**Visit note: indoor delivery robot**

The customer makes service robots and sells them through dealers to hotels and offices. They want an indoor delivery robot with three drawers that open by themselves, for room service, parcels and toiletries. They expect to sell 300 a year at a middle price. It stands in lobbies, so it has to look finished.

**Goods**
- Two drawers take 10 kg each and a meal box of 200 x 180 x 130 mm, lifted straight out. The third takes 5 kg and a box 70 mm high.
- Each drawer stays locked until its guest has identified himself on a touch screen.
- A spilt litre must stay in the drawer.
- A closing drawer may press with 50 N at most.

**Getting about**
- It shares lifts with guests: it turns on the spot within 600 mm, is at most 1,200 mm high and weighs at most 65 kg empty.
- 1.2 m/s on the level, 1:12 ramps with full load, and 10 mm door sills, which it may take slowly.
- Fully loaded, it stops from full speed within 0.6 m on the level. It holds on the ramp with the power off.
- It finds its own way, and notices low luggage, glass doors, table tops and stairs going down.

**People**
- Empty, it stays upright when pushed from the side with 80 N at 0.9 m.
- It also stays upright when somebody leans with 100 N on the front of an open, loaded drawer.
- Emergency stop to IEC 60947-5-5, within reach of a standing adult.

**Power**
- Ten hours on a charge.
- It backs onto their existing dock. The contacts are 95 and 125 mm above the floor with an infrared beacon midway, and give 29.4 V at 5 A.
- A hotel technician changes the battery where the robot stands, without tipping it.

They assemble in house. Around them are foundries, machine shops, sheet metal and tube firms, plastics moulders and formers, printing bureaus, finishers, electronics assemblers and the usual component distributors.

## Design

**What the numbers ask for**

The pieces add up to about 57 kg empty, so 82 kg with all drawers full. On a 1:12 ramp that pulls back with 82 × 9.81 / 12 = 67 N, and rolling adds about 16 N. Where weight keeps the robot upright, I count on 50 kg only. Turning on the spot within 600 mm suggests a round base with two driven wheels on its middle line. I take 500 mm across, which leaves room for whatever sticks out.

The harder cases are people. A tall, narrow cabinet gets pushed from the side, and an open drawer hangs 10 kg and a leaning guest far in front. So the heavy things go low: battery, motors, and two 5 mm steel plates, the chassis at 68 mm and the deck at 195 mm. I want their weight there.

**Where the robot looks out**

A scanner on the head would miss suitcases. One in a notch at the front would see only forwards. I split the body instead: the cabinet stands on four posts above the base, and the lidar looks out all round through a 30 mm slot between 210 and 240 mm. The posts are 32 mm thick. The front pair hides about 10 degrees each and the rear pair about 6, which I accept. The rear pair's 12 x 24 mm slots let cables and plugs up into the cabinet.

One scanning plane doesn't see glass, table tops or stairs. Six ultrasonic sensors stand 60 degrees apart round the base, one depth camera looks out low and one high, and four cliff sensors look down, two ahead of the front casters and two ahead of the driven wheels.

**Six wheels on an uneven floor**

Two driven wheels and four casters can't all be rigid. At the foot of a 1:12 ramp, casters 175 mm ahead and 168 mm behind would lift the axle 175/12 × 168/343 = 7 mm, and the tyres would spin.

The common cure is to spring the driven wheels. Then the robot stands sideways on its casters, and the round base and the driven wheels keep their swivels within about 145 mm of the middle line. With the caster wheels turned 18 mm inwards it would tip at 50 × 9.81 × 0.127 / 0.9 = 69 N, against the 80 N asked.

So I fix the driven wheels and the front casters, and put the rear casters on sprung trailing arms. The driven wheels carry most of the payload, and the sideways base is their full 380 mm track. The arms swing 9.2 degrees, about 20 mm at the caster; the ramp needs 168/12 = 14 mm.

Each spring has 2.8 mm wire, 14 coils and 4.7 N/mm, and is squeezed from 127 to 114 mm, which gives 61 N. Driving forwards, the caster wheels trail 18 mm, so the spring acts 122 mm and the wheel 140 mm behind the arm's pivot, and each wheel presses with 61 × 122/140 = 53 N. The pair resists leaning back with 2 × 53 × 0.186 = 19.7 N m. The loaded robot on the ramp, its centre about 400 mm high and 7 mm ahead of the axle, asks for roughly 804 N × (400/12 − 7) mm = 21.2 N m. So a 3 mm ring must go under each spring: it then gives 61 + 3 × 4.7 = 75 N, its wheel presses with 65 N, and the pair resists with 2 × 65 × 0.186 = 24.2 N m. Stiffer springs would hold it firmer, but take load off the tyres of an empty robot just as it has to push over a sill.

**Drive and brakes**

Hub motors with 172 mm tyres save a gearbox and leave the middle free for the battery. Two at 7 N m push with 14 / 0.086 = 163 N, against 83 N on the ramp. At 800 degrees a second they give 1.2 m/s. Each has a 6 N m brake closed by a spring, so a blown fuse also stops the robot. Together they hold 140 N, over twice the ramp's pull. On the level that is 1.71 m/s², or 0.42 m from full speed, as long as the tyres grip; a tenth of a second to close adds 0.12 m.

Each axle is clamped by its flats in a milled aluminium carrier, which also holds the arm's pivot.

**Drawers without moving cables**

A motor on the drawer would drag a cable 285 mm each time. I fix the gearmotor to the shelf and the rack under the bin. At 80 rpm a 20 mm pinion gives 84 mm/s, so a drawer opens in 3.4 s. The motor's rated 0.5 N m already presses with 50 N, and a stalled motor gives more, so the driver's current limit holds it to 40 N. A spring-thrown bolt keeps the drawer shut without power.

The bins are folded 2 mm aluminium on 300 mm ball slides for 45 kg. A formed tray in each, 65 mm high, holds about 4 litres and lifts out, front end first, for washing. Between the tray's front and the cabinet face above, about 230 mm is free for lifting a box out. The trays are about 214 mm wide at the floor, and 150 mm or 84 mm of height is left.

**Skins at 300 a year**

Large injection moulds for every cover wouldn't pay back. The cabinet's covers are vacuum-formed ABS, with laser-cut ribs bonded behind most of them. The drum round the base is a flat ABS strip, cut, rolled hot and welded. I pay for moulds in three places: the hood, with its screen opening and sound slots; the black sensor window; and the sonar holders, at 1,800 a year. The cabinet's frame is laser-cut and bent sheet, with clinch nuts where it is too thin to tap.

**Power, stop and cables**

A 24 V, 25 Ah battery holds 600 Wh; at 45 W on average that is 13.3 hours when new. It lies between the arms with 5 mm each side and slides out at the rear. Two nickel-plated brass strips on the rear door meet the dock, with the infrared receiver between them. Brass sleeves let their terminals clamp metal on metal, not on plastic that creeps.

The stop button's two contacts open two relays in series and let the brakes close, while the computer stays awake. The drawers' power and bus climb the right rear post, screen and stop cables the left.

**Putting it together**

The chassis gets its casters, wheels and computer first. The drum drops over it, then come the deck, ring, lid and belly. The cabinet floor and side walls go on the posts, and the first shelf spaces the walls before their feet are tightened. Shelves and bins follow from the bottom up, then back wall, top plate, hood and skins. The battery goes in last, the way it is changed: four door screws and two thumb screws.

**Against the brief**

- Turning circle: met, 513 mm over the strips' screw heads. Height: met, 1,089 mm of 1,200 mm to the top of the stop button.
- Mass: 57 kg is an estimate, to be weighed; the limit leaves 8 kg.
- Payload: the slides' 45 kg rating covers 10 kg and the bin. Boxes: met. Spill: met by volume at a steady speed, missed in a full stop. Tilted on the 1:12 ramp, a tray 30 mm high would hold only about a litre, and a meal box in it takes up more. So the rim stands at 65 mm, and the tray holds 4.1 − 3.1 × 2.2 × 0.26 / 2 = 3.2 litres there; the box, standing up to 55 mm deep, takes 2 × 1.8 × 0.55 = 2 litres of that and leaves 1.2, which is to be tested. A full stop tilts the liquid by 1.71 / 9.81 = 0.17 and leaves 4.1 − 3.1 × 2.2 × 0.54 / 2 − 2 × 1.8 × 0.46 = 0.6 litres, so the rim must rise by at least 13 mm.
- Locking and screen: met, with a bolt on each drawer and a 9 inch touch screen.
- Closing force: 40 N by the current limit; the knock of the moving mass is to be tested.
- Speed: met. Ramp: met at a steady speed, with 163 N against 83 N. Without the rings the springs are 1.5 N m short of keeping the full robot level there. It would lean back onto its rubber stops, where a tray holds only 4.1 − 3.1 × 2.2 × 0.62 / 2 = 2 litres, and a meal box takes up most of that. With the rings they have 3 N m to spare by estimate, which is to be tested, and a brisk loaded start leans it back onto its rubber stops, so it must pull away gently.
- Sills of 10 mm: to be tested, at 0.1 m/s only. The 50 mm casters can't take them at speed.
- Stopping: about 0.54 m if the tyres grip. Braking shifts load from them to the front casters, so they may slide and use up the margin to 0.6 m. With the rear springs pressing fully, the tyres keep only about 180 N, or 130 N with the rings, too little to count on for 140 N of braking. Thicker droop stops must hold the rear casters just off a level floor; then to be tested. Holding on the ramp: met with drawers shut. With a loaded drawer out downhill the tyres lose too much load, so drawers must open only on level floors; the controller's rule doesn't ask for that yet.
- Push from the side: met, 50 × 9.81 × 0.19 / 0.9 = 104 N. From the front it begins to lean back at about 19.7 / 0.9 = 22 N, or 27 N with the rings, the price of soft springs. The arms' rubber stops then catch it, with the caster wheels 22 mm up, and hold it up to about 50 × 9.81 × (0.186 − 0.4 × 22/186) / 0.9 = 76 N. Once it has backed onto its dock, those wheels point forwards, 150 mm behind the axle and 17 mm up on the stops, and it is only 50 × 9.81 × (0.15 − 0.4 × 17/150) / 0.9 = 57 N. The brief names only the side, so I must ask the customer what push from the front it has to stand; if it is more, the rear casters must reach further back.
- Leaning on a drawer: the robot tips at about 155 N, taken about the front casters' contact 157 mm ahead of the axle, so that is met. The slides see about 53 N m, and the rating of 25 kg slides implies only 37 N m. So I take 45 kg slides, 45 mm high and good for 45 × 9.81 × 0.15 = 66 N m, which are to be tested too. Only one drawer opens at a time.
- Emergency stop: met with a bought switch to the standard, 1,089 mm up, where ISO 13850 gives 0.6 to 1.7 m.
- Ten hours: met by estimate if it drives about a third of the time. A 20 Ah battery would give 10.7 hours when new, and the 7% in hand would go with age; 25 Ah at four fifths of its capacity still gives 600 × 0.8 / 45 = 10.7 hours. Arms, computer and door leave room for a case of 2 litres only, so the pack is made to order, at 300 Wh a litre: 56 cells of 3.2 Ah, each 18.5 mm thick and 65 mm long, lie four long, five across and three high in 260 × 93 × 56 mm. The 45 W are to be measured; above 48 W an aged pack falls short and must be changed sooner.
- Dock heights and battery change: met, with strips at 95 and 125 mm, the receiver at 110 mm and the battery behind the rear door.
- Finding its way, low luggage, glass, table tops and stairs: to be tested. The cliff sensors look only 61 mm ahead of the front casters' contact, enough at 0.1 m/s but not at full speed, so the low camera must be shown to see stairs in time.
- Price: not costed.

The rings under the springs, the higher rims and the thicker droop stops, which the model doesn't have yet, the controller's rule for level floors, and the tests of slides, tray, stairs, braking and average power come before release: people could be hurt if a slide gave way or the robot ran on, and the spilt litre and the ten hours rest on sums so far.

design.py (build123d, millimetres) builds the pieces and their assembly, and ends with product, the parts list, where each made piece names the folder of its shop programs. Its other words: bodies: what moves as one, the first standing still; joins: how the copies of a body hold; joints: a tree, each at 0 in the pose drawn; stops: copies that meet at the end of a range; couples: gears, screws, belts and cables; rolls: how it runs on the floor; springs: their two ends; cables: drawn only; order: each copy with the way it comes from, and how far; show: about six seconds of the product at work; along: threaded on before the wire is fixed; carries: the load of its use; yearly: how many are made in a year; spec: the ratings, loads, sizes and flows of such a product; drives: what moves each axis; tools: tool points with their payload. Part 1 of 4:

FILE: design.py
"""Indoor delivery robot: a cabinet with three powered drawers on a round differential-drive base.

The robot's front is -x and its left side -y. Shells and frame plates are built about the robot's upright axis,
the pieces of a drawer about the middle of their shelf, small pieces about their seat.
"""

import functools
import math

from build123d import *
from build123d.topology import SkipClean


UP, DOWN, FRONT, REAR, LEFT, RIGHT = (0, 0, 1), (0, 0, -1), (-1, 0, 0), (1, 0, 0), (0, -1, 0), (0, 1, 0)
SIDES = (-1, 1)
ON, UNDER = (Align.CENTER, Align.CENTER, Align.MIN), (Align.CENTER, Align.CENTER, Align.MAX)
CLEAR = {3: 3.4, 4: 4.5, 5: 5.5, 6: 6.6}  # clearance holes, ISO 273 medium
THREAD_PITCH = {3: 0.5, 4: 0.7, 5: 0.8, 6: 1.0, 8: 1.25}
STANDOFF_D, CLINCH_D = {3: 4.2, 4: 7.1}, {3: 4.2, 4: 5.4}  # shanks of self-clinching standoffs and nuts
PILOT_D, PILOT_DEPTH = 2.8, 9  # for 3.5 tapping screws in plastic
WALL = 3  # plastic covers
SHEET, HEAVY_SHEET = 2, 3  # brackets and shelves, and those that take knocks; bent at one thickness
SKIN_GAP, TRIM, END_CHAMFER = 1.5, 0.1, 0.5  # formed shells stop TRIM short of where they part
GLUE_LINE = 0.18  # under the front skirt
SKIN_HOLE, PLASTIC_HOLE = 5.5, 5  # holes for M4 that leave the covers room to grow

# Base shell; bearings round the drum count from the front toward the left
BASE_R, BELLY_Z, BELLY_EDGE = 250, 32, 12
DRUM_Z = BELLY_Z + BELLY_EDGE  # the belly is a piece of its own
RING_Z, LID_Z, LID_T, LID_EDGE = 192, 205, 5, 3
DRUM_SCREW_Z = [63 + 35 * k for k in range(4)]
SONAR_BEARINGS, SONAR_Z, SONAR_W, SONAR_H, SONAR_CORNER = range(0, 360, 60), 169, 24, 35, 3
HOLDER_DEPTH, HOLDER_FLANGE, HOLDER_WALL, HOLDER_DRAFT = 14, 2.6, 2, 1
PAD_BEARINGS, PAD_Z, PAD_W, PAD_H, PAD_T, PAD_LAP, PAD_CORNER = (-17.5, 17.5), 171, 55, 20, 2, 4, 2
HATCH_Z, HATCH_W, HATCH_H, HATCH_T = 103, 93, 53, 2.5
HATCH_OPENING = (76, 42)
SLOT_Z, SLOT_W, SLOT_H, WINDOW_LAP = 57, 68, 14, 5  # the front camera looks out through this slot
DOOR, DOOR_OPENING, DOOR_CORNER = (29, 57, 150), (22, 68, 145), 5  # at the rear: half angle, lower and upper edge
DOOR_R, DOOR_SCREW_BEARING = BASE_R + WALL, 26
STRIP_Z, STRIP_W, STRIP_H, STRIP_T, STRIP_CORNER, STRIP_SCREW_BEARING = (95, 125), 110, 14, 2, 4, 11  # on the door
STRIP_SLEEVE, STRIP_SLEEVE_HOLE = (5, 3.2, WALL), 5.2  # so that the strips' terminals clamp metal on metal, not the door's plastic
STRIP_WASHER, STRIP_NUT = (7, 3.2, 0.5), (3, 5.5, 2.4)  # ISO 7089 and ISO 4032
DOCK_Z, DOCK_W, DOCK_H = sum(STRIP_Z) / 2, 34, 12  # the docking receiver looks out between the strips
SWITCH_BEARING, JACK_BEARING, SERVICE_Z, SWITCH_OPENING, JACK_D = 220, 229, 120, (22, 30), 8.2
DRUM_RIB_BEARINGS, DRUM_RIB_R, DRUM_RIB_W, DRUM_RIB_SCREW_R = (26, 128, 232, 334), 227, 50, 235
LINK_Z, LINK_R, LINK_CLAMP_BEARINGS = 160, 242, (35, 78, 102, 140, 165, 258, 282, 325)  # cables from sonar to sonar
BELLY_SCREW = (112, 178)
CLIFF_BEARINGS, CLIFF_R, CLIFF, CLIFF_HOLES, CLIFF_OPENING, CLIFF_LEAD_D = (-50, -13, 13, 50), 224, (16, 14, 28), 26, 16, 10
FRONT_CAMERA_X, FRONT_CAMERA, FRONT_CAMERA_HOLES = -230, (60, 18, 12), 45  # its back
CAMERA_FOOT, CAMERA_FOOT_SCREW, CAMERA_LEAD = 26, (-215, 20), (10, 16)

# Running gear: the drive wheels and the front casters are fast to the chassis, the rear casters ride on sprung trailing arms.
# So the drive wheels take the payload and keep their grip, and the robot stands sideways on their whole track.
WHEEL_R, WHEEL_W, WHEEL_Y, HUB_R = 86, 45, 190, 73
AXLE_D, AXLE_FLATS, BRAKE_D, BRAKE_L = 16, 14, 60, 16  # hub motor's axle and brake
CASTER_X, CASTER_Y, CASTER_R, CASTER_W, CASTER_TRAIL = (-175, 168), 90, 25, 20, 18
CASTER_H, CASTER_PLATE, CASTER_HOLES, CASTER_PLATE_T = 68, 54, 40, 2.5
WHEEL_OPENING, CASTER_OPENING, SWING_X, SWING_OPENING = (160, 55), 90, 171, 98  # the rear casters swing up in the larger one
PIVOT_X, PIVOT_D, PIVOT_L, PIVOT_THREAD, PIVOT_PLAY = 46, 10, 40, 13, 0.1  # ISO 7379 shoulder screw with M8
BUSH_D, BUSH_L, BUSH_FLANGE = 12, 10, (18, 1)
ARM_W, ARM_T, ARM_NOSE, ARM_END, ARM_STEPS, ARM_HEEL_T, ARM_SWING = 54, 20, 12, 150, (93, 104), 16, 9.2  # from the pivot
CARRIER_X, CARRIER_W, CARRIER_H, CARRIER_SCREW_X, CARRIER_HOLE = (-40, 60), 30, 30, 32, 6.2
CARRIER_Y = CASTER_Y + ARM_W / 2 + PIVOT_PLAY + BUSH_FLANGE[1] + CARRIER_W / 2
CAP_L, CAP_H, CAP_GAP, CAP_SCREW_X, AXLE_PLAY = 46, 14, 0.25, 15, 0.1  # the screws draw the cap down onto the carrier
# With a 3 mm ring under each, still to be added, the springs hold the loaded robot level at a steady speed up a 1:12 ramp, and yield to a 10 mm sill before the empty robot's tyres slip.
SPRING_D, SPRING_WIRE, SPRING_COILS, SPRING_FREE, SPRING_SEAT = 24, 2.8, 14, 127, (25, 3)  # 4.7 N/mm, 61 N as fitted
GUIDE_L, BUMP_L, BUMP_STUD, DROOP_X = 78, 15, 10, 112

# Base frame
PLATE_T, CHASSIS_Z, CHASSIS_R, DECK_Z, DECK_R = 5, CASTER_H, 243, 195, 240
CHASSIS_TOP, DECK_TOP = CHASSIS_Z + PLATE_T, DECK_Z + PLATE_T
WHEEL_NOTCH_L, WHEEL_NOTCH_Y, DECK_OPENING_X, DECK_OPENING = 182, 149, -70, (130, 250)
PILLAR_X, PILLAR_Y, PILLAR_D, PILLAR_L, PILLAR_THREAD = 122, 132, 16, DECK_Z - CHASSIS_TOP, 14
BATTERY, BATTERY_X, BATTERY_PLAY = (280, 116, 62), (-95, 185), 0.5  # it slides out through the door
STRAP_W, STRAP_FOOT, STRAP_SCREW, STRAP_TAB = 76, 84, (25, 75), (90, 28)
CLAMP_W, CLAMP_LIP, CLAMP_FOOT, CLAMP_SCREW = 50, 28, 30, (20, 14)  # from the battery's rear face
CABLE_POST = (40, 92, 150)
BRACKET_BEARINGS = (90, 270, 180 - DOOR_SCREW_BEARING, 180 + DOOR_SCREW_BEARING)  # the last two, beside the door
BRACKET_W, BRACKET_SCREW_R = 20, (218, 231)
LID_SCREW = (155, 113)
LIDAR_X, LIDAR_D, LIDAR_TOP = -185, 56, 236
LIDAR_Z, LIDAR_BODY, LIDAR_HOLES, CRADLE_FOOT, CRADLE_SCREW = 170, (62, 62, 24), 44, 58, (20, 50)
COMPUTER_X, COMPUTER, COMPUTER_HOLES = -152, (100, 110, 48), (80, 90)
PORT_X, PORT = 39, (14, 8, 5)  # the computer's sockets
PORTS = {"left antenna": -40, "screen": -26, "lidar": -12, "sonars": 0, "supply": 12, "power board": 24, "right antenna": 40}
CONVERTER_X, CONVERTER, CONVERTER_HOLES = 35, (60, 74, 28), 88
POST_X, POST_Y, POST_D, POST_HOLES, POST_THREAD = (-100, 62), 158, 32, 22, 12.5
POST_SLOT = (12, 24)  # the cables' way through the posts, wide enough for their plugs
POST_HOLE, LIDAR_HOLE = POST_D + 2, LIDAR_D + 3
SLEEVE_L, SLEEVE_WALL, SLEEVE_GRIP, SLEEVE_Z = 59, 0.6, 0.3, DECK_Z - 2  # lines the rear posts

# Boards: size, spacing of the corner holes, and where their sockets stand. The power board hangs under the deck, its parts downward.
BOARD_T, BOARD_CORNER = 1.6, 3
POWER_X, POWER_Z, POWER_BOARD, POWER_HOLES, MAIN_FUSE = 150, 187, (140, 130), (130, 120), (39, 42)
POWER_SOCKETS = {"battery": (58, 38), "left wheel": (-59, 40), "right wheel": (-59, -40), "drawers": (-26, -54), "computer": (3, -57), "converter": (22, -30),
                 "stop": (14, 3), "light": (8, -30), "strips": (62, -27), "jack": (42, -40), "switch": (28, -52)}
DRIVER_AT, DRIVER_Z, DRIVER_BOARD, DRIVER_HOLES = (0, 62), 6, (90, 60), (80, 50)
TERMINATOR, TERMINATOR_Y = (10, 12, 14), 114
DRIVER_SOCKETS = {"motor": (-40, 0), "bus in": (-10, 23), "bus out": (10, 23), "latch": (38, 0), "open": (-22, -25), "shut": (22, -25)}

# Cabinet skin: a cone with two flats that sweep out into the skirt
RIM_Z, SKIRT_Z, RIM_R, RIM_EDGE = 240, 251, 252, 6
CONE_R, CONE_Z, TAPER = 232, 290, 0.016
FLARE_R, FLARE_Z = 60, 296
FLAT_Y, SCOOP_R, SCOOP_Z, FLAT_EDGE = 173, 90, 362, 16
LEDGE_FRONT, LEDGE_SLOPE, RIDGE_X, RIDGE_R = (-222, 899), 17.5, -136, 30
LEDGE_REAR = ((10, 831), (260, 722))  # the top edge falls along an arc through these
LEDGE_EDGE, LEDGE_DRAFT = 6, 3
FRONT_Y = 140
SPLIT_Y = FRONT_Y + SKIN_GAP  # the skins part in line with the drawers' edges
DRAWER_PITCH = 216
SEAMS = (CONE_Z, CONE_Z + DRAWER_PITCH, CONE_Z + 2 * DRAWER_PITCH, 867)
PLATE_Z, PLATE_L, PLATE_W, PLATE_H, PLATE_EDGE, PLATE_HOLES, PLATE_SINK = 565, 350, 82, 6, 4, (48, 220), (9, 3)
COVER_SCREW_X, COVER_SCREW_Y, COVER_SCREW_Z = 205, 70, (360, 520, 680)
SKIN_RIB_Z, SKIN_RIB_NOTCH, TAB_X, TAB_W, TAB_PLAY = (381, 597, 721), (50, 28), 110, 20, 0.5
GUSSET_BEARINGS, GUSSET_R, GUSSET_TOP, GUSSET_SCREW_R, GUSSET_PILOT = (-20, 20), (210, 245), 283, 220, 11  # behind the front skirt

# Hood: its lower edge is a plane that falls to the rear
HOOD_FRONT, HOOD_REAR, HOOD_FOOT_Z, HOOD_TILT, HOOD_EDGE = -146, 158, 735, 22, 10
HOOD_Y, HOOD_DRAFT, LEAN_FROM, LEAN_R = 141.3, 0.018, 140, 340
FACE_Z, FACE_TILT, HEAD_Z, HEAD_REAR = 953, 36.5, 1076, -4
CHIN_UP, CHIN_R, CHIN_LAP, VISOR_GAP = 4, 15, 7, 0.3  # the face sweeps out into a chin that laps over the sensor window
NECK, BACK_SLOPE, BACK_R = (-26, 1007), 28.5, 35
SCREEN_UP, SCREEN_W, SCREEN_H, SCREEN_CORNER, BEZEL = 69, 220, 114, 8, 2
# A 9 inch screen, with an active area of 198 x 112: cover glass, panel, and the box with VESA 75
SCREEN_GLASS, SCREEN_PANEL, SCREEN_BOX, VESA = (230, 132, 2), (211, 127, 6), (150, 92, 12), 75
HOOD_SCREWS = ((-100, 855), (90, 773))
VENT_X, VENT_Y, VENT_SLOT = range(20, 80, 10), 55, (4, 50)
RAIL_Y, RAIL_D, RAIL_START, RAIL_END_Z, RAIL_SCREWS = 122, 12, 9, 763, (45, 790)
VISOR_R, VISOR_Y, VISOR_Z, VISOR_SLOPE, VISOR_WALL, VISOR_EDGE = 213, 138, 949, 27, 2.5, 3.5
EYE_DOWN, EYE, EYE_DEPTH = 33, (40, 52), 2
CROWN_X, CROWN, CROWN_CORNER, LENS_T, CROWN_T, CROWN_EDGE, LAMP_Y = -32, (26, 170), 4, 4, 5, 2, 60
BUTTON, BUTTON_TRAVEL = (18, 55, 5), 3
BUTTON_THREAD, FINGER_ROOM = 16, 14  # 16 mm stop switch; its button is pulled by the ends to release it
FORK_X, FORK_Z, FORK_PITCH, FORK_T, FORK_STEM, FORK_W = -3, 874, 40, 10, 30, 65
FORK_KNEE, FORK_SHOULDER, FORK_SCREW_Z = 18, 40, (44, 53)
FORK_SLOPE = math.degrees(math.atan((FORK_W - FORK_STEM) / 2 / (FORK_SHOULDER - FORK_KNEE)))
FORK_PLATE_W, FORK_PLATE_UP, FORK_EAR, FORK_PLATE_SCREWS = 50, 9, 13, (9, 8)  # the plate is bent up along the forks' slope; its screws, from the knee
FORK_BACKING = (60, 36)
BAND_RIB_X, BAND_SCREW_X = -178, -194

# Cabinet frame
FLOOR_Z, FLOOR_T, FLOOR_R, RIM_SCREW = RIM_Z + WALL, 4, 244, (165, 120)
FLOOR_TOP, POST_L = FLOOR_Z + FLOOR_T, FLOOR_Z - DECK_TOP
FRAME_Y, FRAME_T, FRAME_BEND, FRAME_FOOT = 132, 3, 4, 176  # inner face of the side walls
FRAME_FRONT, FRAME_REAR, TOP_Z = -160, 145, 872
BACK_Z, BACK_FLANGE, BACK_SCREW_Z = (288, 718), 24, (310, 696)
GROMMET_AT, GROMMET_D = (0, 17), 20
SPEAKER_X, SPEAKER, SPEAKER_HOLES = 30, (70, 40, 22), 82
RISER_CLAMP_Y, RISER_CLAMP_Z, RELEASE_D = -96, (330, 510, 690), 16
MOUNT_W, MOUNT_T, MOUNT_X, MOUNT_FOOT, MOUNT_SCREW = 100, 4, -113, 70, (28, 35)  # screen bracket

# One drawer, about the middle of its shelf's top face
STROKE = 285
SHELF_R, SHELF_REAR, SHELF_FLANGE, SHELF_SCREW_Z = 223, 137, 24, -14
SHELF_SCREW_X, TOP_SCREW_X = (-135, 113), (-135, -40)
SHELF_HOLE, SHELF_SLOT = 4.3, 7  # a close hole and a slot set each shelf's height, and with it the rack's mesh
SLIDE_L, SLIDE_H, SLIDE_X, SLIDE_Z, SLIDE_WEB = 300, 45, -10, 62, 1.5
SLIDE_T = 12.7 + 0.4  # a 12.7 ball slide takes up a gap of 12.7 to 13.5, and is drawn as fitted
SLIDE_WALL_HOLES, SLIDE_BIN_HOLES, ACCESS_D = (-128, 128), (-96, 96), 9
BIN_X, BIN_Y, BIN_Z, BIN_T, BIN_H = (-184, 136), FRAME_Y - SLIDE_T, 38, 2, (156, 90)
RIB_Z, RIB_T, RIB_Y, RIB_SCREW_Y = (58, 116), 8, 85, 60
DRIP_X, DRIP, DRIP_WALL, DRIP_DRAFT, DRIP_CORNER, DRIP_EDGE, DRIP_STEP = -22.5, (312, 228, 65), 1.5, 5, 14, 6, (130, 2)
MODULE, TEETH, PINION_W, PINION_HUB, SHAFT_D, BACKLASH = 1.25, 16, 8, (14, 8), 4, 0.1
RACK_X, RACK_L, RACK_W, RACK_H, RACK_SCREW_X, RACK_THREAD = -168, 300, 10, 12, (-130, -10, 110), 5.5
PITCH_Z = BIN_Z - RACK_H + MODULE
MESH_PLAY, SETTING_HOLE = 0.45, 5.5  # the play takes up the scatter of walls, slides and bin
PINION_X, PINION_Z = -160, PITCH_Z - MODULE * TEETH / 2 - MESH_PLAY
MOTOR_Y, MOTOR_D, MOTOR_L, MOTOR_HOLES, MOTOR_FOOT, MOTOR_SCREW = 17, 25, 70, 17, (52, 24), (19, 14)
KEEPER_X, KEEPER_Y, KEEPER_L, KEEPER_W, KEEPER_Z, KEEPER_HOLES = 84, -50, 36, 40, 7, 20  # its front edge
STOP_H, STOP_FOOT, STOP_HOLES, BUFFER, BUFFER_Z = 24, 34, (12, 26), (40, 12, 3), 14
BOLT, BOLT_THROW, BOLT_BITE, BOLT_PLAY, BOLT_Z, LATCH_GAP = 8, 8, 6, 1.2, 13, 4
LATCH, LATCH_HOLES = (26, 42, 22), 36
SENSOR, SENSOR_HOLES, SENSOR_GAP, SENSOR_LEAD = (30, 14, 20), 20, 2, 10  # they trip SENSOR_LEAD before the stops


def at(x, y, z, way=UP):
    """A place whose z points along way."""
    return Plane((x, y, z), x_dir=RIGHT if abs(Vector(way).X) > 0.99 else Vector(REAR) - Vector(way) * Vector(way).X, z_dir=way).location


def corners(x, y):
    return [(sx * x, sy * y) for sx in SIDES for sy in SIDES]


def on_drum(bearing, z, r=BASE_R):
    """A place on the drum: z points outward, y up."""
    return Rot(0, 0, bearing) * Plane((-r, 0, z), x_dir=LEFT, z_dir=FRONT).location


def sloped(x, z, angle):
    """A place on a face that is tilted by angle about y."""
    return Pos(x, 0, z) * Rot(0, angle, 0)


def tan(angle):
    return math.tan(math.radians(angle))


def cone_r(z):
    return CONE_R - (z - CONE_Z) * TAPER


# Places
LEVELS = [Pos(k * DRAWER_PITCH * TAPER, 0, SEAMS[k]) for k in range(3)]  # each shelf stands back with the cone
TOP_LEVEL = Pos(3 * DRAWER_PITCH * TAPER - 2, 0, TOP_Z)
HOOD = sloped(HOOD_REAR, HOOD_FOOT_Z, HOOD_TILT)
FACE = sloped(HOOD_FRONT, FACE_Z, FACE_TILT - 90)  # x runs up the screen
SCREEN = FACE * Pos(SCREEN_UP, 0, -WALL - 0.5) * Rot(0, 0, -90)
BACK = sloped(*NECK, BACK_SLOPE)
LEDGE = sloped(*LEDGE_FRONT, -LEDGE_SLOPE)
VISOR_TOP = sloped(HOOD_FRONT, VISOR_Z, -VISOR_SLOPE)
FLANK = HOOD * Pos(0, -HOOD_Y, 0) * Rot(-math.degrees(math.atan(HOOD_DRAFT)), 0, 0)  # the hood's left wall is its XZ plane


def on_flank(x, z, side=-1):
    """A place on the hood's side wall: z points outward, y up on the left wall and down on the right."""
    wall = Plane(FLANK * Plane.XZ.location)
    p, n = wall.intersect(Axis((x, 0, z), LEFT)), wall.z_dir
    return at(p.X, -side * p.Y, p.Z, (n.X, -side * n.Y, n.Z))


def round_drum(bearings, *radii):
    """Points in plan."""
    return [tuple(on_drum(b, 0, r).position)[:2] for b in bearings for r in radii]


CASTERS = [(x, s * CASTER_Y) for x in CASTER_X for s in SIDES]
CASTER_SCREWS = [(x + u, y + v) for x, y in CASTERS for u, v in corners(CASTER_HOLES / 2, CASTER_HOLES / 2)]
FRONT_CASTERS, REAR_CASTERS, FRONT_CASTER_SCREWS, REAR_CASTER_SCREWS = CASTERS[:2], CASTERS[2:], CASTER_SCREWS[:8], CASTER_SCREWS[8:]
SWINGS = [(SWING_X, s * CASTER_Y) for s in SIDES]
PILLARS, CARRIER_SCREWS = corners(PILLAR_X, PILLAR_Y), corners(CARRIER_SCREW_X, CARRIER_Y)
POSTS = [(x, s * POST_Y) for x in POST_X for s in SIDES]
POST_SCREWS = [(x + s * POST_HOLES / 2, y) for x, y in POSTS for s in SIDES]
STRAP_X = BATTERY_X[0] + 2 * SHEET + STRAP_W / 2
STRAP_SCREWS = [(STRAP_X + u, v) for u, v in corners(*STRAP_SCREW)]
CLAMP_SCREWS = [(BATTERY_X[1] + CLAMP_SCREW[0], s * CLAMP_SCREW[1]) for s in SIDES]
CLIFFS = [Rot(0, 0, b) * Plane((-CLIFF_R, 0, CHASSIS_Z), RIGHT, DOWN).location for b in CLIFF_BEARINGS]
CLIFF_SCREWS = [tuple((p * Pos(s * CLIFF_HOLES / 2, 0, 0)).position)[:2] for p in CLIFFS for s in SIDES]
CAMERA_FOOT_SCREWS = [(CAMERA_FOOT_SCREW[0], s * CAMERA_FOOT_SCREW[1]) for s in SIDES]
DRUM_RIB_SCREWS, GUSSET_SCREWS = round_drum(DRUM_RIB_BEARINGS, DRUM_RIB_SCREW_R), round_drum(GUSSET_BEARINGS, GUSSET_SCREW_R)
COMPUTER_SCREWS = [(COMPUTER_X + u, v) for u, v in corners(COMPUTER_HOLES[0] / 2, COMPUTER_HOLES[1] / 2)]
POWER_SCREWS = [(POWER_X + u, v) for u, v in [*corners(POWER_HOLES[0] / 2, POWER_HOLES[1] / 2), (0, 0)]]
LIDAR_SCREWS = [(LIDAR_X + u, v) for u, v in corners(LIDAR_HOLES / 2, LIDAR_HOLES / 2)]
CRADLE_SCREWS = [(LIDAR_X + u, v) for u, v in corners(*CRADLE_SCREW)]
CABLE_POSTS = [(CABLE_POST[0], s * CABLE_POST[1]) for s in SIDES]
CONVERTER_SCREWS = [(CONVERTER_X, s * CONVERTER_HOLES / 2) for s in SIDES]
BRACKET_SCREWS = round_drum(BRACKET_BEARINGS, *BRACKET_SCREW_R)
DRUM_FIXINGS = [(b, z) for b in BRACKET_BEARINGS[:2] for z in DRUM_SCREW_Z] + [(b, DRUM_SCREW_Z[-1]) for b in BRACKET_BEARINGS[2:]]
DOOR_FIXINGS = [(b, z) for b in BRACKET_BEARINGS[2:] for z in DRUM_SCREW_Z[::2]]
STRIP_FIXINGS = [(180 + s * STRIP_SCREW_BEARING, z) for z in STRIP_Z for s in SIDES]
STRIP_SCREWS = [on_drum(b, z, DOOR_R + STRIP_T) for b, z in STRIP_FIXINGS]
STRIP_BACKS = [p * at(0, 0, -STRIP_T - 0.02, DOWN) for p in STRIP_SCREWS]
PLATE_SCREWS = [(x, PLATE_Z + z) for x, z in corners(PLATE_HOLES[0] / 2, PLATE_HOLES[1] / 2)]
COVER_SCREWS = [(s * COVER_SCREW_Y, z) for z in COVER_SCREW_Z for s in SIDES]
BACK_SCREW_X = FRAME_REAR + BACK_FLANGE - 9
WALL_SHELF_SCREWS = [(p.position.X + x, p.position.Z + SHELF_SCREW_Z) for p, xs in [*((p, SHELF_SCREW_X) for p in LEVELS), (TOP_LEVEL, TOP_SCREW_X)] for x in xs]
WALL_BACK_SCREWS = [(BACK_SCREW_X, z) for z in BACK_SCREW_Z]
WALL_SLIDE_SCREWS, WALL_ACCESS = ([(p.position.X + SLIDE_X + x, p.position.Z + SLIDE_Z) for p in LEVELS for x in xs] for xs in (SLIDE_WALL_HOLES, SLIDE_BIN_HOLES))
DRIVER_SCREWS = [(DRIVER_AT[0] + u, DRIVER_AT[1] + v) for u, v in corners(DRIVER_HOLES[0] / 2, DRIVER_HOLES[1] / 2)]
MOTOR_FOOT_SCREWS = [(PINION_X + s * MOTOR_SCREW[0], MOTOR_Y + MOTOR_SCREW[1]) for s in SIDES]
LATCH_AT = (KEEPER_X - BOLT / 2 - BOLT_PLAY, KEEPER_Y - KEEPER_W / 2 - LATCH_GAP - LATCH[1] / 2)
LATCH_SCREWS = [(LATCH_AT[0] + s * LATCH_HOLES / 2, LATCH_AT[1]) for s in SIDES]
KEEPER_ENDS = (KEEPER_X - STROKE, KEEPER_X + KEEPER_L)  # how far it reaches, open and shut
SENSORS = [(x - s * SENSOR_LEAD, KEEPER_Y + KEEPER_W / 2 + SENSOR_GAP + SENSOR[1] / 2) for x, s in zip(KEEPER_ENDS, SIDES)]
SENSOR_SCREWS = [(x + s * SENSOR_HOLES / 2, y) for x, y in SENSORS for s in SIDES]
END_STOPS = [Pos(x + s * BUFFER[2], KEEPER_Y, 0) * Rot(0, 0, 180 * (s < 0)) for x, s in zip(KEEPER_ENDS, SIDES)]
STOP_SCREWS = [(x + s * (BUFFER[2] - u), KEEPER_Y) for x, s in zip(KEEPER_ENDS, SIDES) for u in STOP_HOLES]
SHELF_NUTS = MOTOR_FOOT_SCREWS + LATCH_SCREWS + SENSOR_SCREWS + STOP_SCREWS
KEEPER_SCREWS = [(KEEPER_X + (KEEPER_L + s * KEEPER_HOLES) / 2, KEEPER_Y) for s in SIDES]
BAND_SCREWS = [(BAND_SCREW_X, s * RIB_SCREW_Y) for s in SIDES]
SPEAKER_SCREWS = [(SPEAKER_X + u, v) for u, v in corners(SPEAKER_HOLES / 2, VENT_Y)]
MOUNT_SCREWS = [(MOUNT_X + MOUNT_SCREW[0], s * MOUNT_SCREW[1]) for s in SIDES]
MOUNT_DEPTH = SCREEN_GLASS[2] + SCREEN_PANEL[2] + SCREEN_BOX[2]
VESA_SCREWS = [SCREEN * at(u, v, -MOUNT_DEPTH - MOUNT_T, DOWN) for u, v in corners(VESA / 2, VESA / 2)]
RAIL_SCREW_PLACES = [BACK * at(RAIL_SCREWS[0], 0, -WALL, DOWN), at(HOOD_REAR - WALL, 0, RAIL_SCREWS[1], FRONT)]
HOOD_SEATS = [at(*on_flank(x, z, s).position, (0, s, 0)) for s in SIDES for x, z in HOOD_SCREWS]
HOLDER = on_flank(FORK_X, FORK_Z)
FORK_SCREWS = [HOLDER * at(s * FORK_PITCH / 2, z, -WALL - SHEET, DOWN) for s in SIDES for z in FORK_SCREW_Z]
KNEE = HOLDER * Pos(0, FORK_KNEE, (FORK_W + FORK_STEM) / 2)  # where the forks' stems meet their slope
FORK_PLATE_SEATS = [turn * Pos(s * FORK_PITCH / 2, v, SHEET) for turn, v in ((Pos(), -FORK_PLATE_SCREWS[0]), (Rot(FORK_SLOPE, 0, 0), FORK_PLATE_SCREWS[1])) for s in SIDES]


def holes(places, d, depth):
    """Plain holes that run from each place against its z."""
    with Locations(*places):
        Cylinder(d / 2, depth, align=UNDER, mode=Mode.SUBTRACT)


def blind_holes(places, d, depth):
    """Drilled holes that end in the drill's point."""
    holes(places, d, depth)
    with Locations(*(p * at(0, 0, -depth, DOWN) for p in places)):
        Cone(d / 2, 0, d / 2 / tan(59), align=ON, mode=Mode.SUBTRACT)


def tapped_holes(places, m, depth):
    """Blind threads, drilled three pitches deeper."""
    blind_holes(places, m - THREAD_PITCH[m], depth + 3 * THREAD_PITCH[m])
    holes(places, m, depth)


def circles(points, d):
    """Holes in a plate's sketch."""
    with Locations(*points):
        Circle(d / 2, mode=Mode.SUBTRACT)


def cable_ways(points):
    """The posts' slot in a sketch."""
    with Locations(*points):
        SlotOverall(POST_SLOT[1], POST_SLOT[0], rotation=90, mode=Mode.SUBTRACT)


def block(x, y, z, mode=Mode.ADD):
    """A box between two values on each axis."""
    with Locations((min(x), min(y), min(z))):
        Box(*(abs(b - a) for a, b in (x, y, z)), align=Align.MIN, mode=mode)


def folded(plane, points, t=SHEET, r=SHEET):
    """Section of a bent sheet whose middle runs through points, with inner bend radius r."""
    p = [Vector(q) for q in points]
    ways = [(b - a).normalized() for a, b in zip(p, p[1:])]
    half = [way.cross(Vector(UP)) * t / 2 for way in ways]
    with BuildSketch(plane) as section:
        with BuildLine():
            for s in SIDES:
                last = p[0] + half[0] * s
                for k, corner in enumerate(p[1:-1]):
                    back = (r + t / 2) * tan(ways[k].get_angle(ways[k + 1]) / 2)
                    leg = Line(last, corner - ways[k] * back + half[k] * s)
                    last = corner + ways[k + 1] * back + half[k + 1] * s
                    TangentArc(leg @ 1, last, tangent=ways[k])
                Line(last, p[-1] + half[-1] * s)
            for k in (0, -1):
                Line(p[k] - half[k], p[k] + half[k])
        make_face()
    return section.sketch


def outline(place, w, h, r):
    """A rounded rectangle at a place."""
    with BuildSketch(Plane(place)) as shape:
        RectangleRounded(w, h, r)
    return shape.sketch


# ---------------------------------------------------------------- base shell


def band(r, t, z0, z1):
    """Section of a ring of inner radius r."""
    with BuildSketch(Plane.XZ) as section:
        with Locations((r, z0)):
            Rectangle(t, z1 - z0, align=Align.MIN)
    return section.sketch


DRUM_WINDOWS = [  # bearing, height, width, tallness, corner
    *((b, SONAR_Z, SONAR_W, SONAR_H, SONAR_CORNER) for b in SONAR_BEARINGS),
    *((b, PAD_Z, PAD_W - 2 * PAD_LAP, PAD_H - 2 * PAD_LAP, 2) for b in PAD_BEARINGS),
    (0, HATCH_Z, *HATCH_OPENING, 3), (0, SLOT_Z, SLOT_W, SLOT_H, 6), (SWITCH_BEARING, SERVICE_Z, *SWITCH_OPENING, 1)]
DRUM_HOLES = [*((b, z, CLEAR[3]) for b, z in DRUM_FIXINGS + DOOR_FIXINGS), (JACK_BEARING, SERVICE_Z, JACK_D)]  # bearing, height, diameter


def rear_panel(r, t, half_angle, z0, z1):
    """A piece of a ring at the rear, with square edges and round corners."""
    with BuildPart() as panel:
        revolve(band(r, t, z0, z1).rotate(Axis.Z, -half_angle), Axis.Z, 2 * half_angle)
        fillet(panel.edges().sort_by(SortBy.LENGTH)[:4], DOOR_CORNER)
    return panel.part


def make_drum():
    with BuildPart() as drum:
        revolve(band(BASE_R - WALL, WALL, DRUM_Z, RING_Z), Axis.Z)
        for bearing, z, w, h, r in DRUM_WINDOWS:
            extrude(outline(on_drum(bearing, z), w, h, r), -10, mode=Mode.SUBTRACT)
        for bearing, z, d in DRUM_HOLES:
            holes([on_drum(bearing, z)], d, 10)
        add(rear_panel(BASE_R - 2 * WALL, 3 * WALL, *DOOR_OPENING), mode=Mode.SUBTRACT)
    return drum.part


def make_service_door():
    """Behind it the battery slides out, and a hand then reaches the power board's fuses and plugs"""
    with BuildPart() as door:
        add(rear_panel(BASE_R, WALL, *DOOR))
        extrude(outline(on_drum(180, DOCK_Z, DOOR_R), DOCK_W, DOCK_H, 4), -10, mode=Mode.SUBTRACT)
        holes([on_drum(b, z, DOOR_R) for b, z in DOOR_FIXINGS], CLEAR[3], 10)
        holes([on_drum(b, z, DOOR_R) for b, z in STRIP_FIXINGS], STRIP_SLEEVE_HOLE, 10)
    return door.part


def make_drum_rib():
    """Bonded inside the drum and screwed to the chassis plate, which so takes the knocks"""
    with BuildPart() as rib:
        with BuildSketch():
            Circle(BASE_R - WALL)
            with Locations((-DRUM_RIB_R, 0)):
                Rectangle(BASE_R, DRUM_RIB_W, align=(Align.MAX, Align.CENTER), mode=Mode.INTERSECT)
            circles([(-DRUM_RIB_SCREW_R, 0)], PLASTIC_HOLE)
        extrude(amount=RIB_T)
    return rib.part


def dish(r, z0, z1, edge, w):
    """Section of a solid with a rounded lower edge, w inside its skin."""
    with BuildSketch(Plane.XZ) as section:
        with Locations((0, z0 + w)):
            Rectangle(r - w, z1 - z0 + edge, align=Align.MIN)
        fillet(section.vertices().group_by(Axis.Y)[0].sort_by(Axis.X)[-1], edge - w)
        with Locations((0, z1 - TRIM)):
            Rectangle(r, 3 * edge, align=Align.MIN, mode=Mode.SUBTRACT)
    return section.sketch


BELLY_OPENINGS = [(FRONT_CASTERS, CASTER_OPENING), (SWINGS, SWING_OPENING), (round_drum(CLIFF_BEARINGS, CLIFF_R), CLIFF_OPENING)]


def make_belly():
    with BuildPart() as belly:
        revolve(dish(BASE_R, BELLY_Z, DRUM_Z, BELLY_EDGE, 0), Axis.Z)
        revolve(dish(BASE_R, BELLY_Z, DRUM_Z, BELLY_EDGE, WALL), Axis.Z, mode=Mode.SUBTRACT)
        with BuildSketch(Plane.XY.offset(BELLY_Z)):
            for points, d in [*BELLY_OPENINGS, (corners(*BELLY_SCREW), PLASTIC_HOLE)]:
                with Locations(*points):
                    Circle(d / 2)
            with Locations(*((0, s * WHEEL_Y) for s in SIDES)):
                RectangleRounded(*WHEEL_OPENING, 8)
        extrude(amount=BELLY_EDGE, mode=Mode.SUBTRACT)
    return belly.part


def make_light_ring():
    with BuildPart() as ring:
        revolve(band(BASE_R - WALL, WALL, RING_Z, LID_Z), Axis.Z)
    return ring.part


def make_base_lid():
    with BuildPart() as lid:
        with BuildSketch():
            Circle(BASE_R)
        extrude(amount=LID_T)
        fillet(lid.edges().sort_by(Axis.Z)[-1], LID_EDGE)
        holes([at(x, y, LID_T) for x, y in POSTS], POST_HOLE, LID_T)
        holes([at(LIDAR_X, 0, LID_T)], LIDAR_HOLE, LID_T)
        holes([at(x, y, LID_T) for x, y in corners(*LID_SCREW)], PLASTIC_HOLE, LID_T)
    return lid.part


def curved_pad(r, t, w, h, corner):
    """A plate bent to the inner radius r about the upright axis, facing the front."""
    with BuildPart() as pad:
        revolve(band(r, t, -h, h), Axis.Z)
        extrude(outline(on_drum(0, 0, r + t), w, h, corner), -t - w / 4, mode=Mode.INTERSECT)
    return pad.part


def make_antenna_cover():
    return curved_pad(BASE_R, PAD_T, PAD_W, PAD_H, PAD_CORNER)


def make_camera_window():
    return curved_pad(BASE_R - WALL - PAD_T, PAD_T, SLOT_W + 2 * WINDOW_LAP, SLOT_H + 2 * WINDOW_LAP, PAD_CORNER)


def make_dock_window():
    return curved_pad(BASE_R - PAD_T, PAD_T, DOCK_W + 2 * WINDOW_LAP, DOCK_H + 2 * WINDOW_LAP, PAD_CORNER)


def make_charging_strip():
    with BuildPart() as strip:
        add(curved_pad(DOOR_R, STRIP_T, STRIP_W, STRIP_H, STRIP_CORNER))
        holes([on_drum(s * STRIP_SCREW_BEARING, 0, DOOR_R + STRIP_T) for s in SIDES], CLEAR[3], 2 * STRIP_T)
    return strip.part


def make_hatch():
    """Service hatch. Two beams on posts pass through the drum's opening, and their barbs, ramped both ways, catch behind its wall."""
    w, edge, beam, barb = HATCH_OPENING[0] - 0.6, HATCH_OPENING[1] / 2 - 0.2, 2, 1
    inside = BASE_R - WALL - 0.1
    with BuildPart() as hatch:
        add(curved_pad(BASE_R, HATCH_T, HATCH_W, HATCH_H, 3))
        for s in SIDES:
            with BuildPart(mode=Mode.PRIVATE) as catch:
                revolve(band(inside - 3, BASE_R - inside + 3.5, s * edge - beam * (s > 0), s * edge + beam * (s < 0)), Axis.Z)
                block((-2 * BASE_R, 0), (3 - w / 2, w / 2 - 3), (-HATCH_H, HATCH_H), Mode.INTERSECT)
                with BuildSketch(Plane.XZ.rotated((0, 0, 173))):
                    with Locations((BASE_R - 1, 0)):
                        Rectangle(2, HATCH_H, align=(Align.MIN, Align.CENTER))
                revolve(axis=Axis.Z, revolution_arc=14, mode=Mode.SUBTRACT)
                with BuildSketch(Plane.XZ.rotated((0, 0, 178.5))):
                    Polygon(*[(inside + 0.3, s * (edge - 1)), (inside + 0.3, s * edge), (inside + 0.3 - barb, s * (edge + barb)), (inside - 1, s * (edge + barb)),
                              (inside - 2.8, s * (edge - 0.1)), (inside - 2.8, s * (edge - 1))][::s], align=None)
                revolve(axis=Axis.Z, revolution_arc=3)
            add(catch.part)
    return hatch.part


HOLDER_FLANGE_SIZE = (SONAR_W + 14, SONAR_H + 9)
SONAR_BORE = (SONAR_W + 0.3, SONAR_H + 0.3, SONAR_CORNER)  # at the inner end; it widens outward


def sonar_socket(grow):
    return outline(Pos(0, 0, -HOLDER_DEPTH), SONAR_BORE[0] + 2 * grow, SONAR_BORE[1] + 2 * grow, SONAR_BORE[2] + grow)


def make_sonar_holder():
    with BuildPart() as holder:
        extrude(outline(Pos(0, 0, -HOLDER_FLANGE), *HOLDER_FLANGE_SIZE, 4), HOLDER_FLANGE + 1, taper=HOLDER_DRAFT)
        with Locations((0, 0, WALL - BASE_R)):
            Cylinder(BASE_R - WALL, 2 * SONAR_H, rotation=(90, 0, 0), mode=Mode.INTERSECT)
        extrude(sonar_socket(HOLDER_WALL), HOLDER_DEPTH - HOLDER_FLANGE, taper=-HOLDER_DRAFT)
        extrude(sonar_socket(0), HOLDER_DEPTH + 1, taper=-HOLDER_DRAFT, mode=Mode.SUBTRACT)
    return holder.part


# ---------------------------------------------------------------- cabinet skin


def make_skirt_rim():
    with BuildPart() as rim:
        revolve(dish(RIM_R, RIM_Z, SKIRT_Z, RIM_EDGE, 0), Axis.Z)
        revolve(dish(RIM_R, RIM_Z, SKIRT_Z, RIM_EDGE, WALL), Axis.Z, mode=Mode.SUBTRACT)
        holes([at(x, y, FLOOR_Z) for x, y in POSTS], POST_HOLE, WALL)
        holes([at(x, y, FLOOR_Z) for x, y in corners(*RIM_SCREW) + GUSSET_SCREWS], PLASTIC_HOLE, WALL)
    return rim.part


@functools.cache
def cabinet(w=0, draft=0):
    """The cabinet as a solid, w inside its skin. With draft, its top falls toward the left side."""
    low, high = RIM_Z - 30, SEAMS[3] + 90
    flare = Vector(cone_r(FLARE_Z) + FLARE_R, FLARE_Z)
    root, mid, foot = (flare + Vector(-FLARE_R - w, 0).rotate(Axis.Z, a) for a in (-math.degrees(TAPER), 25, 55))
    ridge = (RIDGE_X, LEDGE_FRONT[1] + (RIDGE_X - LEDGE_FRONT[0]) * tan(LEDGE_SLOPE))
    nose = (LEDGE_FRONT[0] - 50, LEDGE_FRONT[1] - 50 * tan(LEDGE_SLOPE))
    with BuildPart() as body:
        with BuildSketch(Plane.XZ):
            with BuildLine():
                ThreePointArc(root, mid, foot)
                Polyline(foot, (foot.X, low), (0, low), (0, high), (cone_r(high) - w, high), root)
            make_face()
        revolve(axis=Axis.Z)
        with BuildSketch(Plane.YZ):
            with Locations(*((s * (FLAT_Y + SCOOP_R), high) for s in SIDES)):
                SlotCenterToCenter(2 * (high - SCOOP_Z), 2 * (SCOOP_R + w), rotation=90)
        extrude(amount=2 * RIM_R, both=True, mode=Mode.SUBTRACT)
        fillet(body.edges().filter_by(GeomType.BSPLINE), FLAT_EDGE - w)
        way = Vector(0, 1, tan(draft))
        with BuildSketch(Plane(Vector(0, -SPLIT_Y, 0) - way * 150, x_dir=REAR, z_dir=LEFT)) as side:
            with BuildLine():
                Polyline(LEDGE_REAR[1], (LEDGE_REAR[1][0] + 20, low - 20), (nose[0], low - 20), nose, ridge)
                ThreePointArc(ridge, *LEDGE_REAR)
            make_face()
            fillet(side.vertices().sort_by(Axis.Y)[-1], RIDGE_R)
            if w:
                offset(amount=-w, kind=Kind.INTERSECTION)
        extrude(amount=600, dir=way, mode=Mode.INTERSECT)
        top = body.faces().filter_by(lambda f: f.center().Z > LEDGE_REAR[1][1] and f.normal_at().Z > 0.7)
        fillet([e for e in top.edges() if sum(e in f.edges() for f in top) == 1], LEDGE_EDGE - w)
    return body.part


def skin(x, y, z, draft=0):
    """The part of the cabinet's skin that lies in a box."""
    with BuildPart() as part:
        add(cabinet(0, draft))
        block(x, (y[0] + TRIM, y[1] - TRIM), (z[0] + TRIM, z[1] - TRIM), Mode.INTERSECT)
        add(cabinet(WALL, draft), mode=Mode.SUBTRACT)
    return part.part


def in_bands(part, *ys):
    """The same solid, with its faces divided at each y, so that long curved faces stay smooth."""
    with SkipClean():
        for y in ys:
            part = Solid.fuse(*(half for keep in (Keep.TOP, Keep.BOTTOM) for half in part.split(Plane.XZ.offset(-y), keep).solids()), glue=True)
    return part


BAND_Y = (SPLIT_Y + 8, SPLIT_Y + 17)


@functools.cache
def make_left_skin():
    with BuildPart() as side:
        add(skin((-300, 300), (-300, -SPLIT_Y), (SKIRT_Z, HEAD_Z), LEDGE_DRAFT))
        holes([at(x, -FLAT_Y, z, LEFT) for x, z in PLATE_SCREWS], SKIN_HOLE, WALL)
    return in_bands(side.part, *(-y for y in BAND_Y))


def make_right_skin():
    return make_left_skin().mirror(Plane.XZ)


def skin_rib(z):
    """Bonded into a side skin from edge to edge. It bears on the side wall, and two tabs in the wall's slots place the skin"""
    r, wall_y = cone_r(z + RIB_T) - WALL, FRAME_Y + FRAME_T
    with BuildPart() as rib:
        with BuildSketch() as shape:
            Circle(r)
            Rectangle(3 * r, 2 * (FLAT_Y - WALL), mode=Mode.INTERSECT)
            fillet(shape.vertices().filter_by(lambda v: abs(v.Y) > SPLIT_Y), FLAT_EDGE - WALL)
            with Locations((0, wall_y)):
                Rectangle(2 * math.floor(math.sqrt(r**2 - (SPLIT_Y + SKIN_GAP) ** 2)), r, align=(Align.CENTER, Align.MIN), mode=Mode.INTERSECT)
                RectangleRounded(SKIN_RIB_NOTCH[0], 2 * SKIN_RIB_NOTCH[1], 10, mode=Mode.SUBTRACT)  # for the drawer bus
            with Locations(*((s * TAB_X, wall_y) for s in SIDES)):
                Trapezoid(TAB_W, FRAME_T, 75, rotation=180, align=(Align.CENTER, Align.MIN))
        extrude(amount=RIB_T)
    return rib.part


def make_lower_skin_rib():
    return skin_rib(SKIN_RIB_Z[0])


def make_middle_skin_rib():
    return skin_rib(SKIN_RIB_Z[1])


def make_upper_skin_rib():
    return skin_rib(SKIN_RIB_Z[2])


GUSSET_PILOT_AT = at(-GUSSET_SCREW_R, 0, FLOOR_TOP, DOWN)


def make_skirt_gusset():
    """Bonded behind the front skirt and screwed to the cabinet's floor from below"""
    with BuildPart() as gusset:
        with BuildSketch(Plane.XZ):
            with Locations((-GUSSET_R[1], FLOOR_TOP)):
                Rectangle(GUSSET_R[1] - GUSSET_R[0], GUSSET_TOP - FLOOR_TOP, align=Align.MIN)
            circles([(-cone_r(FLARE_Z) - FLARE_R, FLARE_Z)], 2 * (FLARE_R + WALL + TRIM))
        extrude(amount=RIB_T / 2, both=True)
        blind_holes([GUSSET_PILOT_AT], PILOT_D, GUSSET_PILOT)
    return gusset.part


def make_front_skirt():
    return skin((-300, 0), (-SPLIT_Y, SPLIT_Y), (SKIRT_Z - 2 * TRIM + GLUE_LINE, SEAMS[0] - SKIN_GAP / 2))


def make_front_band():
    return skin((-300, HOOD_FRONT - 1), (-SPLIT_Y, SPLIT_Y), (SEAMS[3] + SKIN_GAP / 2, HEAD_Z))


def drawer_front(k):
    return skin((-300, HOOD_FRONT), (-FRONT_Y, FRONT_Y), (SEAMS[k] + SKIN_GAP / 2, SEAMS[k + 1] - SKIN_GAP / 2))


def make_lower_front():
    return drawer_front(0)


def make_middle_front():
    return drawer_front(1)


def make_upper_front():
    return drawer_front(2)


@functools.cache
def dimpled_back(w):
    """The cabinet with six flat-bottomed dimples for the rear cover's screws."""
    with BuildPart() as body:
        add(cabinet(w))
        with Locations(*(at(COVER_SCREW_X - w, y, z, REAR) for y, z in COVER_SCREWS)):
            Cone(8 + w * tan(22.5), 38 + w * tan(22.5), 30, align=ON, mode=Mode.SUBTRACT)
        fillet(body.edges(Select.LAST).filter_by(GeomType.BSPLINE), 6 - w)
    return body.part


def make_rear_cover():
    with BuildPart() as cover:
        add(dimpled_back(0))
        block((HOOD_REAR + 1, 300), (-SPLIT_Y + 3 * TRIM, SPLIT_Y - 3 * TRIM), (SKIRT_Z + TRIM, HEAD_Z), Mode.INTERSECT)
        add(dimpled_back(WALL), mode=Mode.SUBTRACT)
        holes([at(COVER_SCREW_X, y, z, REAR) for y, z in COVER_SCREWS], SKIN_HOLE, WALL)
    return cover.part


def make_side_plate():
    with BuildPart() as plate:
        with BuildSketch():
            SlotOverall(PLATE_L, PLATE_W, rotation=90)
        extrude(amount=PLATE_H)
        fillet(plate.edges().group_by(Axis.Z)[-1], PLATE_EDGE)
        with Locations(Pos(0, 0, PLATE_H)), GridLocations(*PLATE_HOLES, 2, 2):
            CounterBoreHole(PLASTIC_HOLE / 2, PLATE_SINK[0] / 2, PLATE_SINK[1])
    return plate.part


# ---------------------------------------------------------------- hood, built on its lower edge

IN_HOOD = HOOD.inverse()
HOOD_MOUTH = Plane(IN_HOOD * at(HOOD_FRONT, 0, 0, REAR))  # its open front
CHIN_TIP = HOOD_MOUTH.offset(-CHIN_LAP)


def under_chin():
    """The room before the hood's open front, in which the sensor window stands."""
    with BuildPart() as room:
        with Locations(IN_HOOD * Pos(HOOD_FRONT, 0, VISOR_Z + VISOR_GAP)):
            Box(2 * CHIN_LAP, 4 * HOOD_Y, VISOR_Z, align=(Align.MAX, Align.CENTER, Align.MAX))
    return room.part

@functools.cache
def hood_body(w=0):
    """The hood as a solid, w inside its skin, running on past its open front and bottom."""
    brow = (HOOD_FRONT + (HEAD_Z - FACE_Z) * tan(FACE_TILT), HEAD_Z)
    sweep_from = (HOOD_FRONT + CHIN_UP * math.sin(math.radians(FACE_TILT)), FACE_Z + CHIN_UP * math.cos(math.radians(FACE_TILT)))
    chin = (sweep_from[0] - 40, sweep_from[1] - 40 * tan(VISOR_SLOPE))
    shoulder = (HOOD_REAR, NECK[1] - (HOOD_REAR - NECK[0]) * tan(BACK_SLOPE))
    rounds = {sweep_from: CHIN_R, brow: 20, (HEAD_REAR, HEAD_Z): 12, NECK: 10, shoulder: BACK_R}
    knee = Vector(HOOD_Y - w - LEAN_FROM * HOOD_DRAFT, LEAN_FROM)
    with BuildPart() as body:
        with BuildSketch(Plane(IN_HOOD * Plane.XZ.location)) as side:
            Polygon(chin, (chin[0], 650), (HOOD_REAR, 650), *reversed(rounds), align=None)
            for point, r in rounds.items():
                fillet(side.vertices().sort_by_distance(point)[0], r)
            if w:
                offset(amount=-w, kind=Kind.INTERSECTION)
        extrude(amount=2 * HOOD_Y, both=True)
        with BuildSketch(Plane.YZ):
            with BuildLine():
                wall = Line((HOOD_Y - w + 300 * HOOD_DRAFT, -300), knee)
                lean = JernArc(knee, wall % 1, LEAN_R - w, 28)
                Polyline(lean @ 1, (0, (lean @ 1).Y), (0, -300), wall @ 0)
            make_face()
            mirror(about=Plane.YZ)
        extrude(amount=600, both=True, mode=Mode.INTERSECT)
        split(bisect_by=Plane.XY.offset(-20 - w), keep=Keep.TOP)
        split(bisect_by=Plane(IN_HOOD * at(HOOD_FRONT - 15 - w, 0, 0, REAR)), keep=Keep.TOP)
        flanks = body.faces().filter_by(lambda f: abs(f.normal_at().Y) > 0.9)
        open_end = lambda e: (e @ 0.5).Z < -19 or (HOOD * Pos(e @ 0.5)).position.X < HOOD_FRONT - 14
        fillet([e for e in flanks.edges() if sum(e in f.edges() for f in flanks) == 1 and not open_end(e)], HOOD_EDGE - w)
    return body.part


def screen_outline(grow=0):
    """The screen's opening at the foot of its bevel, or so much wider and higher on the bevel."""
    return outline(IN_HOOD * FACE * Pos(SCREEN_UP, 0, grow - BEZEL), SCREEN_H + 2 * grow, SCREEN_W + 2 * grow, SCREEN_CORNER + grow)


def screen_opening():
    with BuildPart() as opening:
        loft([screen_outline(), screen_outline(BEZEL + 1)])
        extrude(screen_outline(), WALL, dir=REAR)  # along the way of the mould's slide
    return opening.part


def sound_slots():
    """Slots over the speakers; they narrow inward."""
    with BuildPart() as slots:
        for place in (IN_HOOD * BACK * Pos(x, s * VENT_Y, 1) * Rot(0, HOOD_TILT - BACK_SLOPE, 0) for x in VENT_X for s in SIDES):
            extrude(outline(place, *VENT_SLOT, 1.5), -WALL - 2, taper=2)
    return slots.part


HOOD_HOLES = [  # place on the outside, diameter
    *((p, PLASTIC_HOLE) for p in HOOD_SEATS),
    *((Pos(0, s * RAIL_Y, 0) * p * at(0, 0, -WALL, DOWN), PLASTIC_HOLE) for s in SIDES for p in RAIL_SCREW_PLACES),
    *((p * at(0, 0, -WALL - SHEET, DOWN), 4) for p in FORK_SCREWS),
    (at(CROWN_X, 0, HEAD_Z), BUTTON_THREAD + 0.3), *((at(CROWN_X, s * LAMP_Y, HEAD_Z), 3.1) for s in SIDES)]


def make_hood():
    with BuildPart() as hood:
        add(hood_body())
        split(bisect_by=Plane.XY, keep=Keep.TOP)
        split(bisect_by=CHIN_TIP, keep=Keep.TOP)
        add(under_chin(), mode=Mode.SUBTRACT)
        add(hood_body(WALL), mode=Mode.SUBTRACT)
        add(screen_opening(), mode=Mode.SUBTRACT)
        add(sound_slots(), mode=Mode.SUBTRACT)
        for place, d in HOOD_HOLES:
            holes([IN_HOOD * place * Pos(0, 0, 1)], d, WALL + 2)
    return hood.part


RAIL_FROM = (BACK * Pos(RAIL_START, 0, RAIL_D / 2)).position
RAIL_KNEE = Vector(HOOD_REAR + RAIL_D / 2, 0, RAIL_FROM.Z - (HOOD_REAR + RAIL_D / 2 - RAIL_FROM.X) * tan(BACK_SLOPE))
RAIL_THREAD, RAIL_CHAMFER = 7.5, 1


def make_rail():
    """Black guard rail along the hood's top and rear edge."""
    with BuildPart() as rail:
        with BuildLine() as path:
            FilletPolyline(RAIL_FROM, RAIL_KNEE, (RAIL_KNEE.X, 0, RAIL_END_Z), radius=BACK_R + RAIL_D / 2)
        with BuildSketch(Plane(RAIL_FROM, z_dir=RAIL_KNEE - RAIL_FROM)):
            Circle(RAIL_D / 2)
        sweep(path=path.line)
        chamfer(rail.faces().filter_by(GeomType.PLANE).edges(), RAIL_CHAMFER)
        tapped_holes([p * Pos(0, 0, -WALL) for p in RAIL_SCREW_PLACES], 4, RAIL_THREAD)
    return rail.part


ON_LEDGE = LEDGE.inverse()
VISOR_MOUTH = Plane(ON_LEDGE * at(HOOD_FRONT - VISOR_GAP, 0, 0, FRONT))  # its open rear


@functools.cache
def visor_body(w=0):
    """The black sensor window as a solid, w inside its skin, built on the cabinet's front ledge."""
    with BuildPart() as body:
        with Locations(ON_LEDGE * Pos(0, 0, VISOR_Z)):
            Cylinder(VISOR_R - w, 200)
        with BuildSketch(Plane.YZ.offset(-50)):
            with Locations((0, 15)):
                Trapezoid(2 * (VISOR_Y + 1 - w), 90, 88.5)
        extrude(amount=300, mode=Mode.INTERSECT)
        split(bisect_by=Plane(ON_LEDGE * VISOR_TOP).offset(-w), keep=Keep.BOTTOM)
        split(bisect_by=Plane.XY.offset(-10 - w), keep=Keep.TOP)
        split(bisect_by=Plane(ON_LEDGE * at(HOOD_FRONT + 10 + w, 0, 0, FRONT)), keep=Keep.TOP)
        open_end = lambda e: (e @ 0.5).Z < -9 or (LEDGE * Pos(e @ 0.5)).position.X > HOOD_FRONT + 9
        fillet(body.edges().filter_by(lambda e: not open_end(e)), VISOR_EDGE - w)
    return body.part


def eye_opening():
    return outline(ON_LEDGE * VISOR_TOP * Pos(-EYE_DOWN, 0, 1), *EYE, 2)


def make_visor():
    with BuildPart() as visor:
        add(visor_body())
        split(bisect_by=Plane.XY, keep=Keep.TOP)
        split(bisect_by=VISOR_MOUTH, keep=Keep.TOP)
        add(visor_body(VISOR_WALL), mode=Mode.SUBTRACT)
        extrude(eye_opening(), VISOR_WALL + 2, dir=DOWN, mode=Mode.SUBTRACT)
    return visor.part


def make_crown_lens():
    with BuildPart() as lens:
        with BuildSketch():
            RectangleRounded(*CROWN, CROWN_CORNER)
            circles([(0, 0)], BUTTON_THREAD + 0.3)
            circles([(0, s * LAMP_Y) for s in SIDES], 4)
        extrude(amount=LENS_T)
    return lens.part


CROWN_SLOT = (BUTTON[0] + 2, BUTTON[1] + 2 * FINGER_ROOM, 6)


def make_crown():
    with BuildPart() as crown:
        extrude(outline(Pos(), *CROWN, CROWN_CORNER), CROWN_T)
        fillet(crown.edges().group_by(Axis.Z)[-1], CROWN_EDGE)
        extrude(outline(Pos(), *CROWN_SLOT), CROWN_T, mode=Mode.SUBTRACT)
    return crown.part


FORK_PILOTS = [*(at(-FORK_W / 2, z, FORK_T / 2, FRONT) for z in FORK_SCREW_Z), at(FORK_STEM / 2, FORK_KNEE - FORK_PLATE_SCREWS[0], FORK_T / 2, REAR),
               Pos(FORK_STEM / 2, FORK_KNEE, FORK_T / 2) * Rot(0, 0, -FORK_SLOPE) * at(0, FORK_PLATE_SCREWS[1], 0, REAR)]


def make_fork():
    half = [(FORK_STEM / 2, 0), (FORK_STEM / 2, FORK_KNEE), (FORK_W / 2, FORK_SHOULDER), (FORK_W / 2, 65), (28, 71), (19, 71), (19, 58), (21, 54), (21, 44), (5, 30)]
    with BuildPart() as fork:
        with BuildSketch() as shape:
            Polygon(*half, *((-u, v) for u, v in reversed(half)), align=None)
            fillet(shape.vertices(), 2)
        extrude(amount=FORK_T)
        blind_holes(FORK_PILOTS, PILOT_D, PILOT_DEPTH)
    return fork.part


def make_fork_backing():  # spreads the forks' load over the hood's wall
    with BuildPart() as plate:
        with BuildSketch():
            RectangleRounded(*FORK_BACKING, 5)
            circles(corners(FORK_PITCH / 2, (FORK_SCREW_Z[1] - FORK_SCREW_Z[0]) / 2), 4)
        extrude(amount=SHEET)
    return plate.part


def make_fork_plate():
    """Ties the forks together; about their knee."""
    knee, slope = Vector(-SHEET / 2 * tan(FORK_SLOPE / 2), SHEET / 2), Vector(1, 0).rotate(Axis.Z, FORK_SLOPE)
    with BuildPart() as plate:
        extrude(folded(Plane.YZ, [(1 - FORK_KNEE, SHEET / 2), knee, knee + slope * FORK_EAR]), FORK_PLATE_W / 2, both=True)
        fillet(plate.edges().filter_by(Axis.Z).group_by(Axis.Y)[0], 2)
        extrude(outline(Rot(FORK_SLOPE, 0, 0) * Pos(0, FORK_PLATE_UP + FORK_EAR / 2, 0), FORK_PITCH - FORK_T, FORK_EAR, 1), SHEET, mode=Mode.SUBTRACT)
        holes(FORK_PLATE_SEATS, 4, SHEET)
    return plate.part
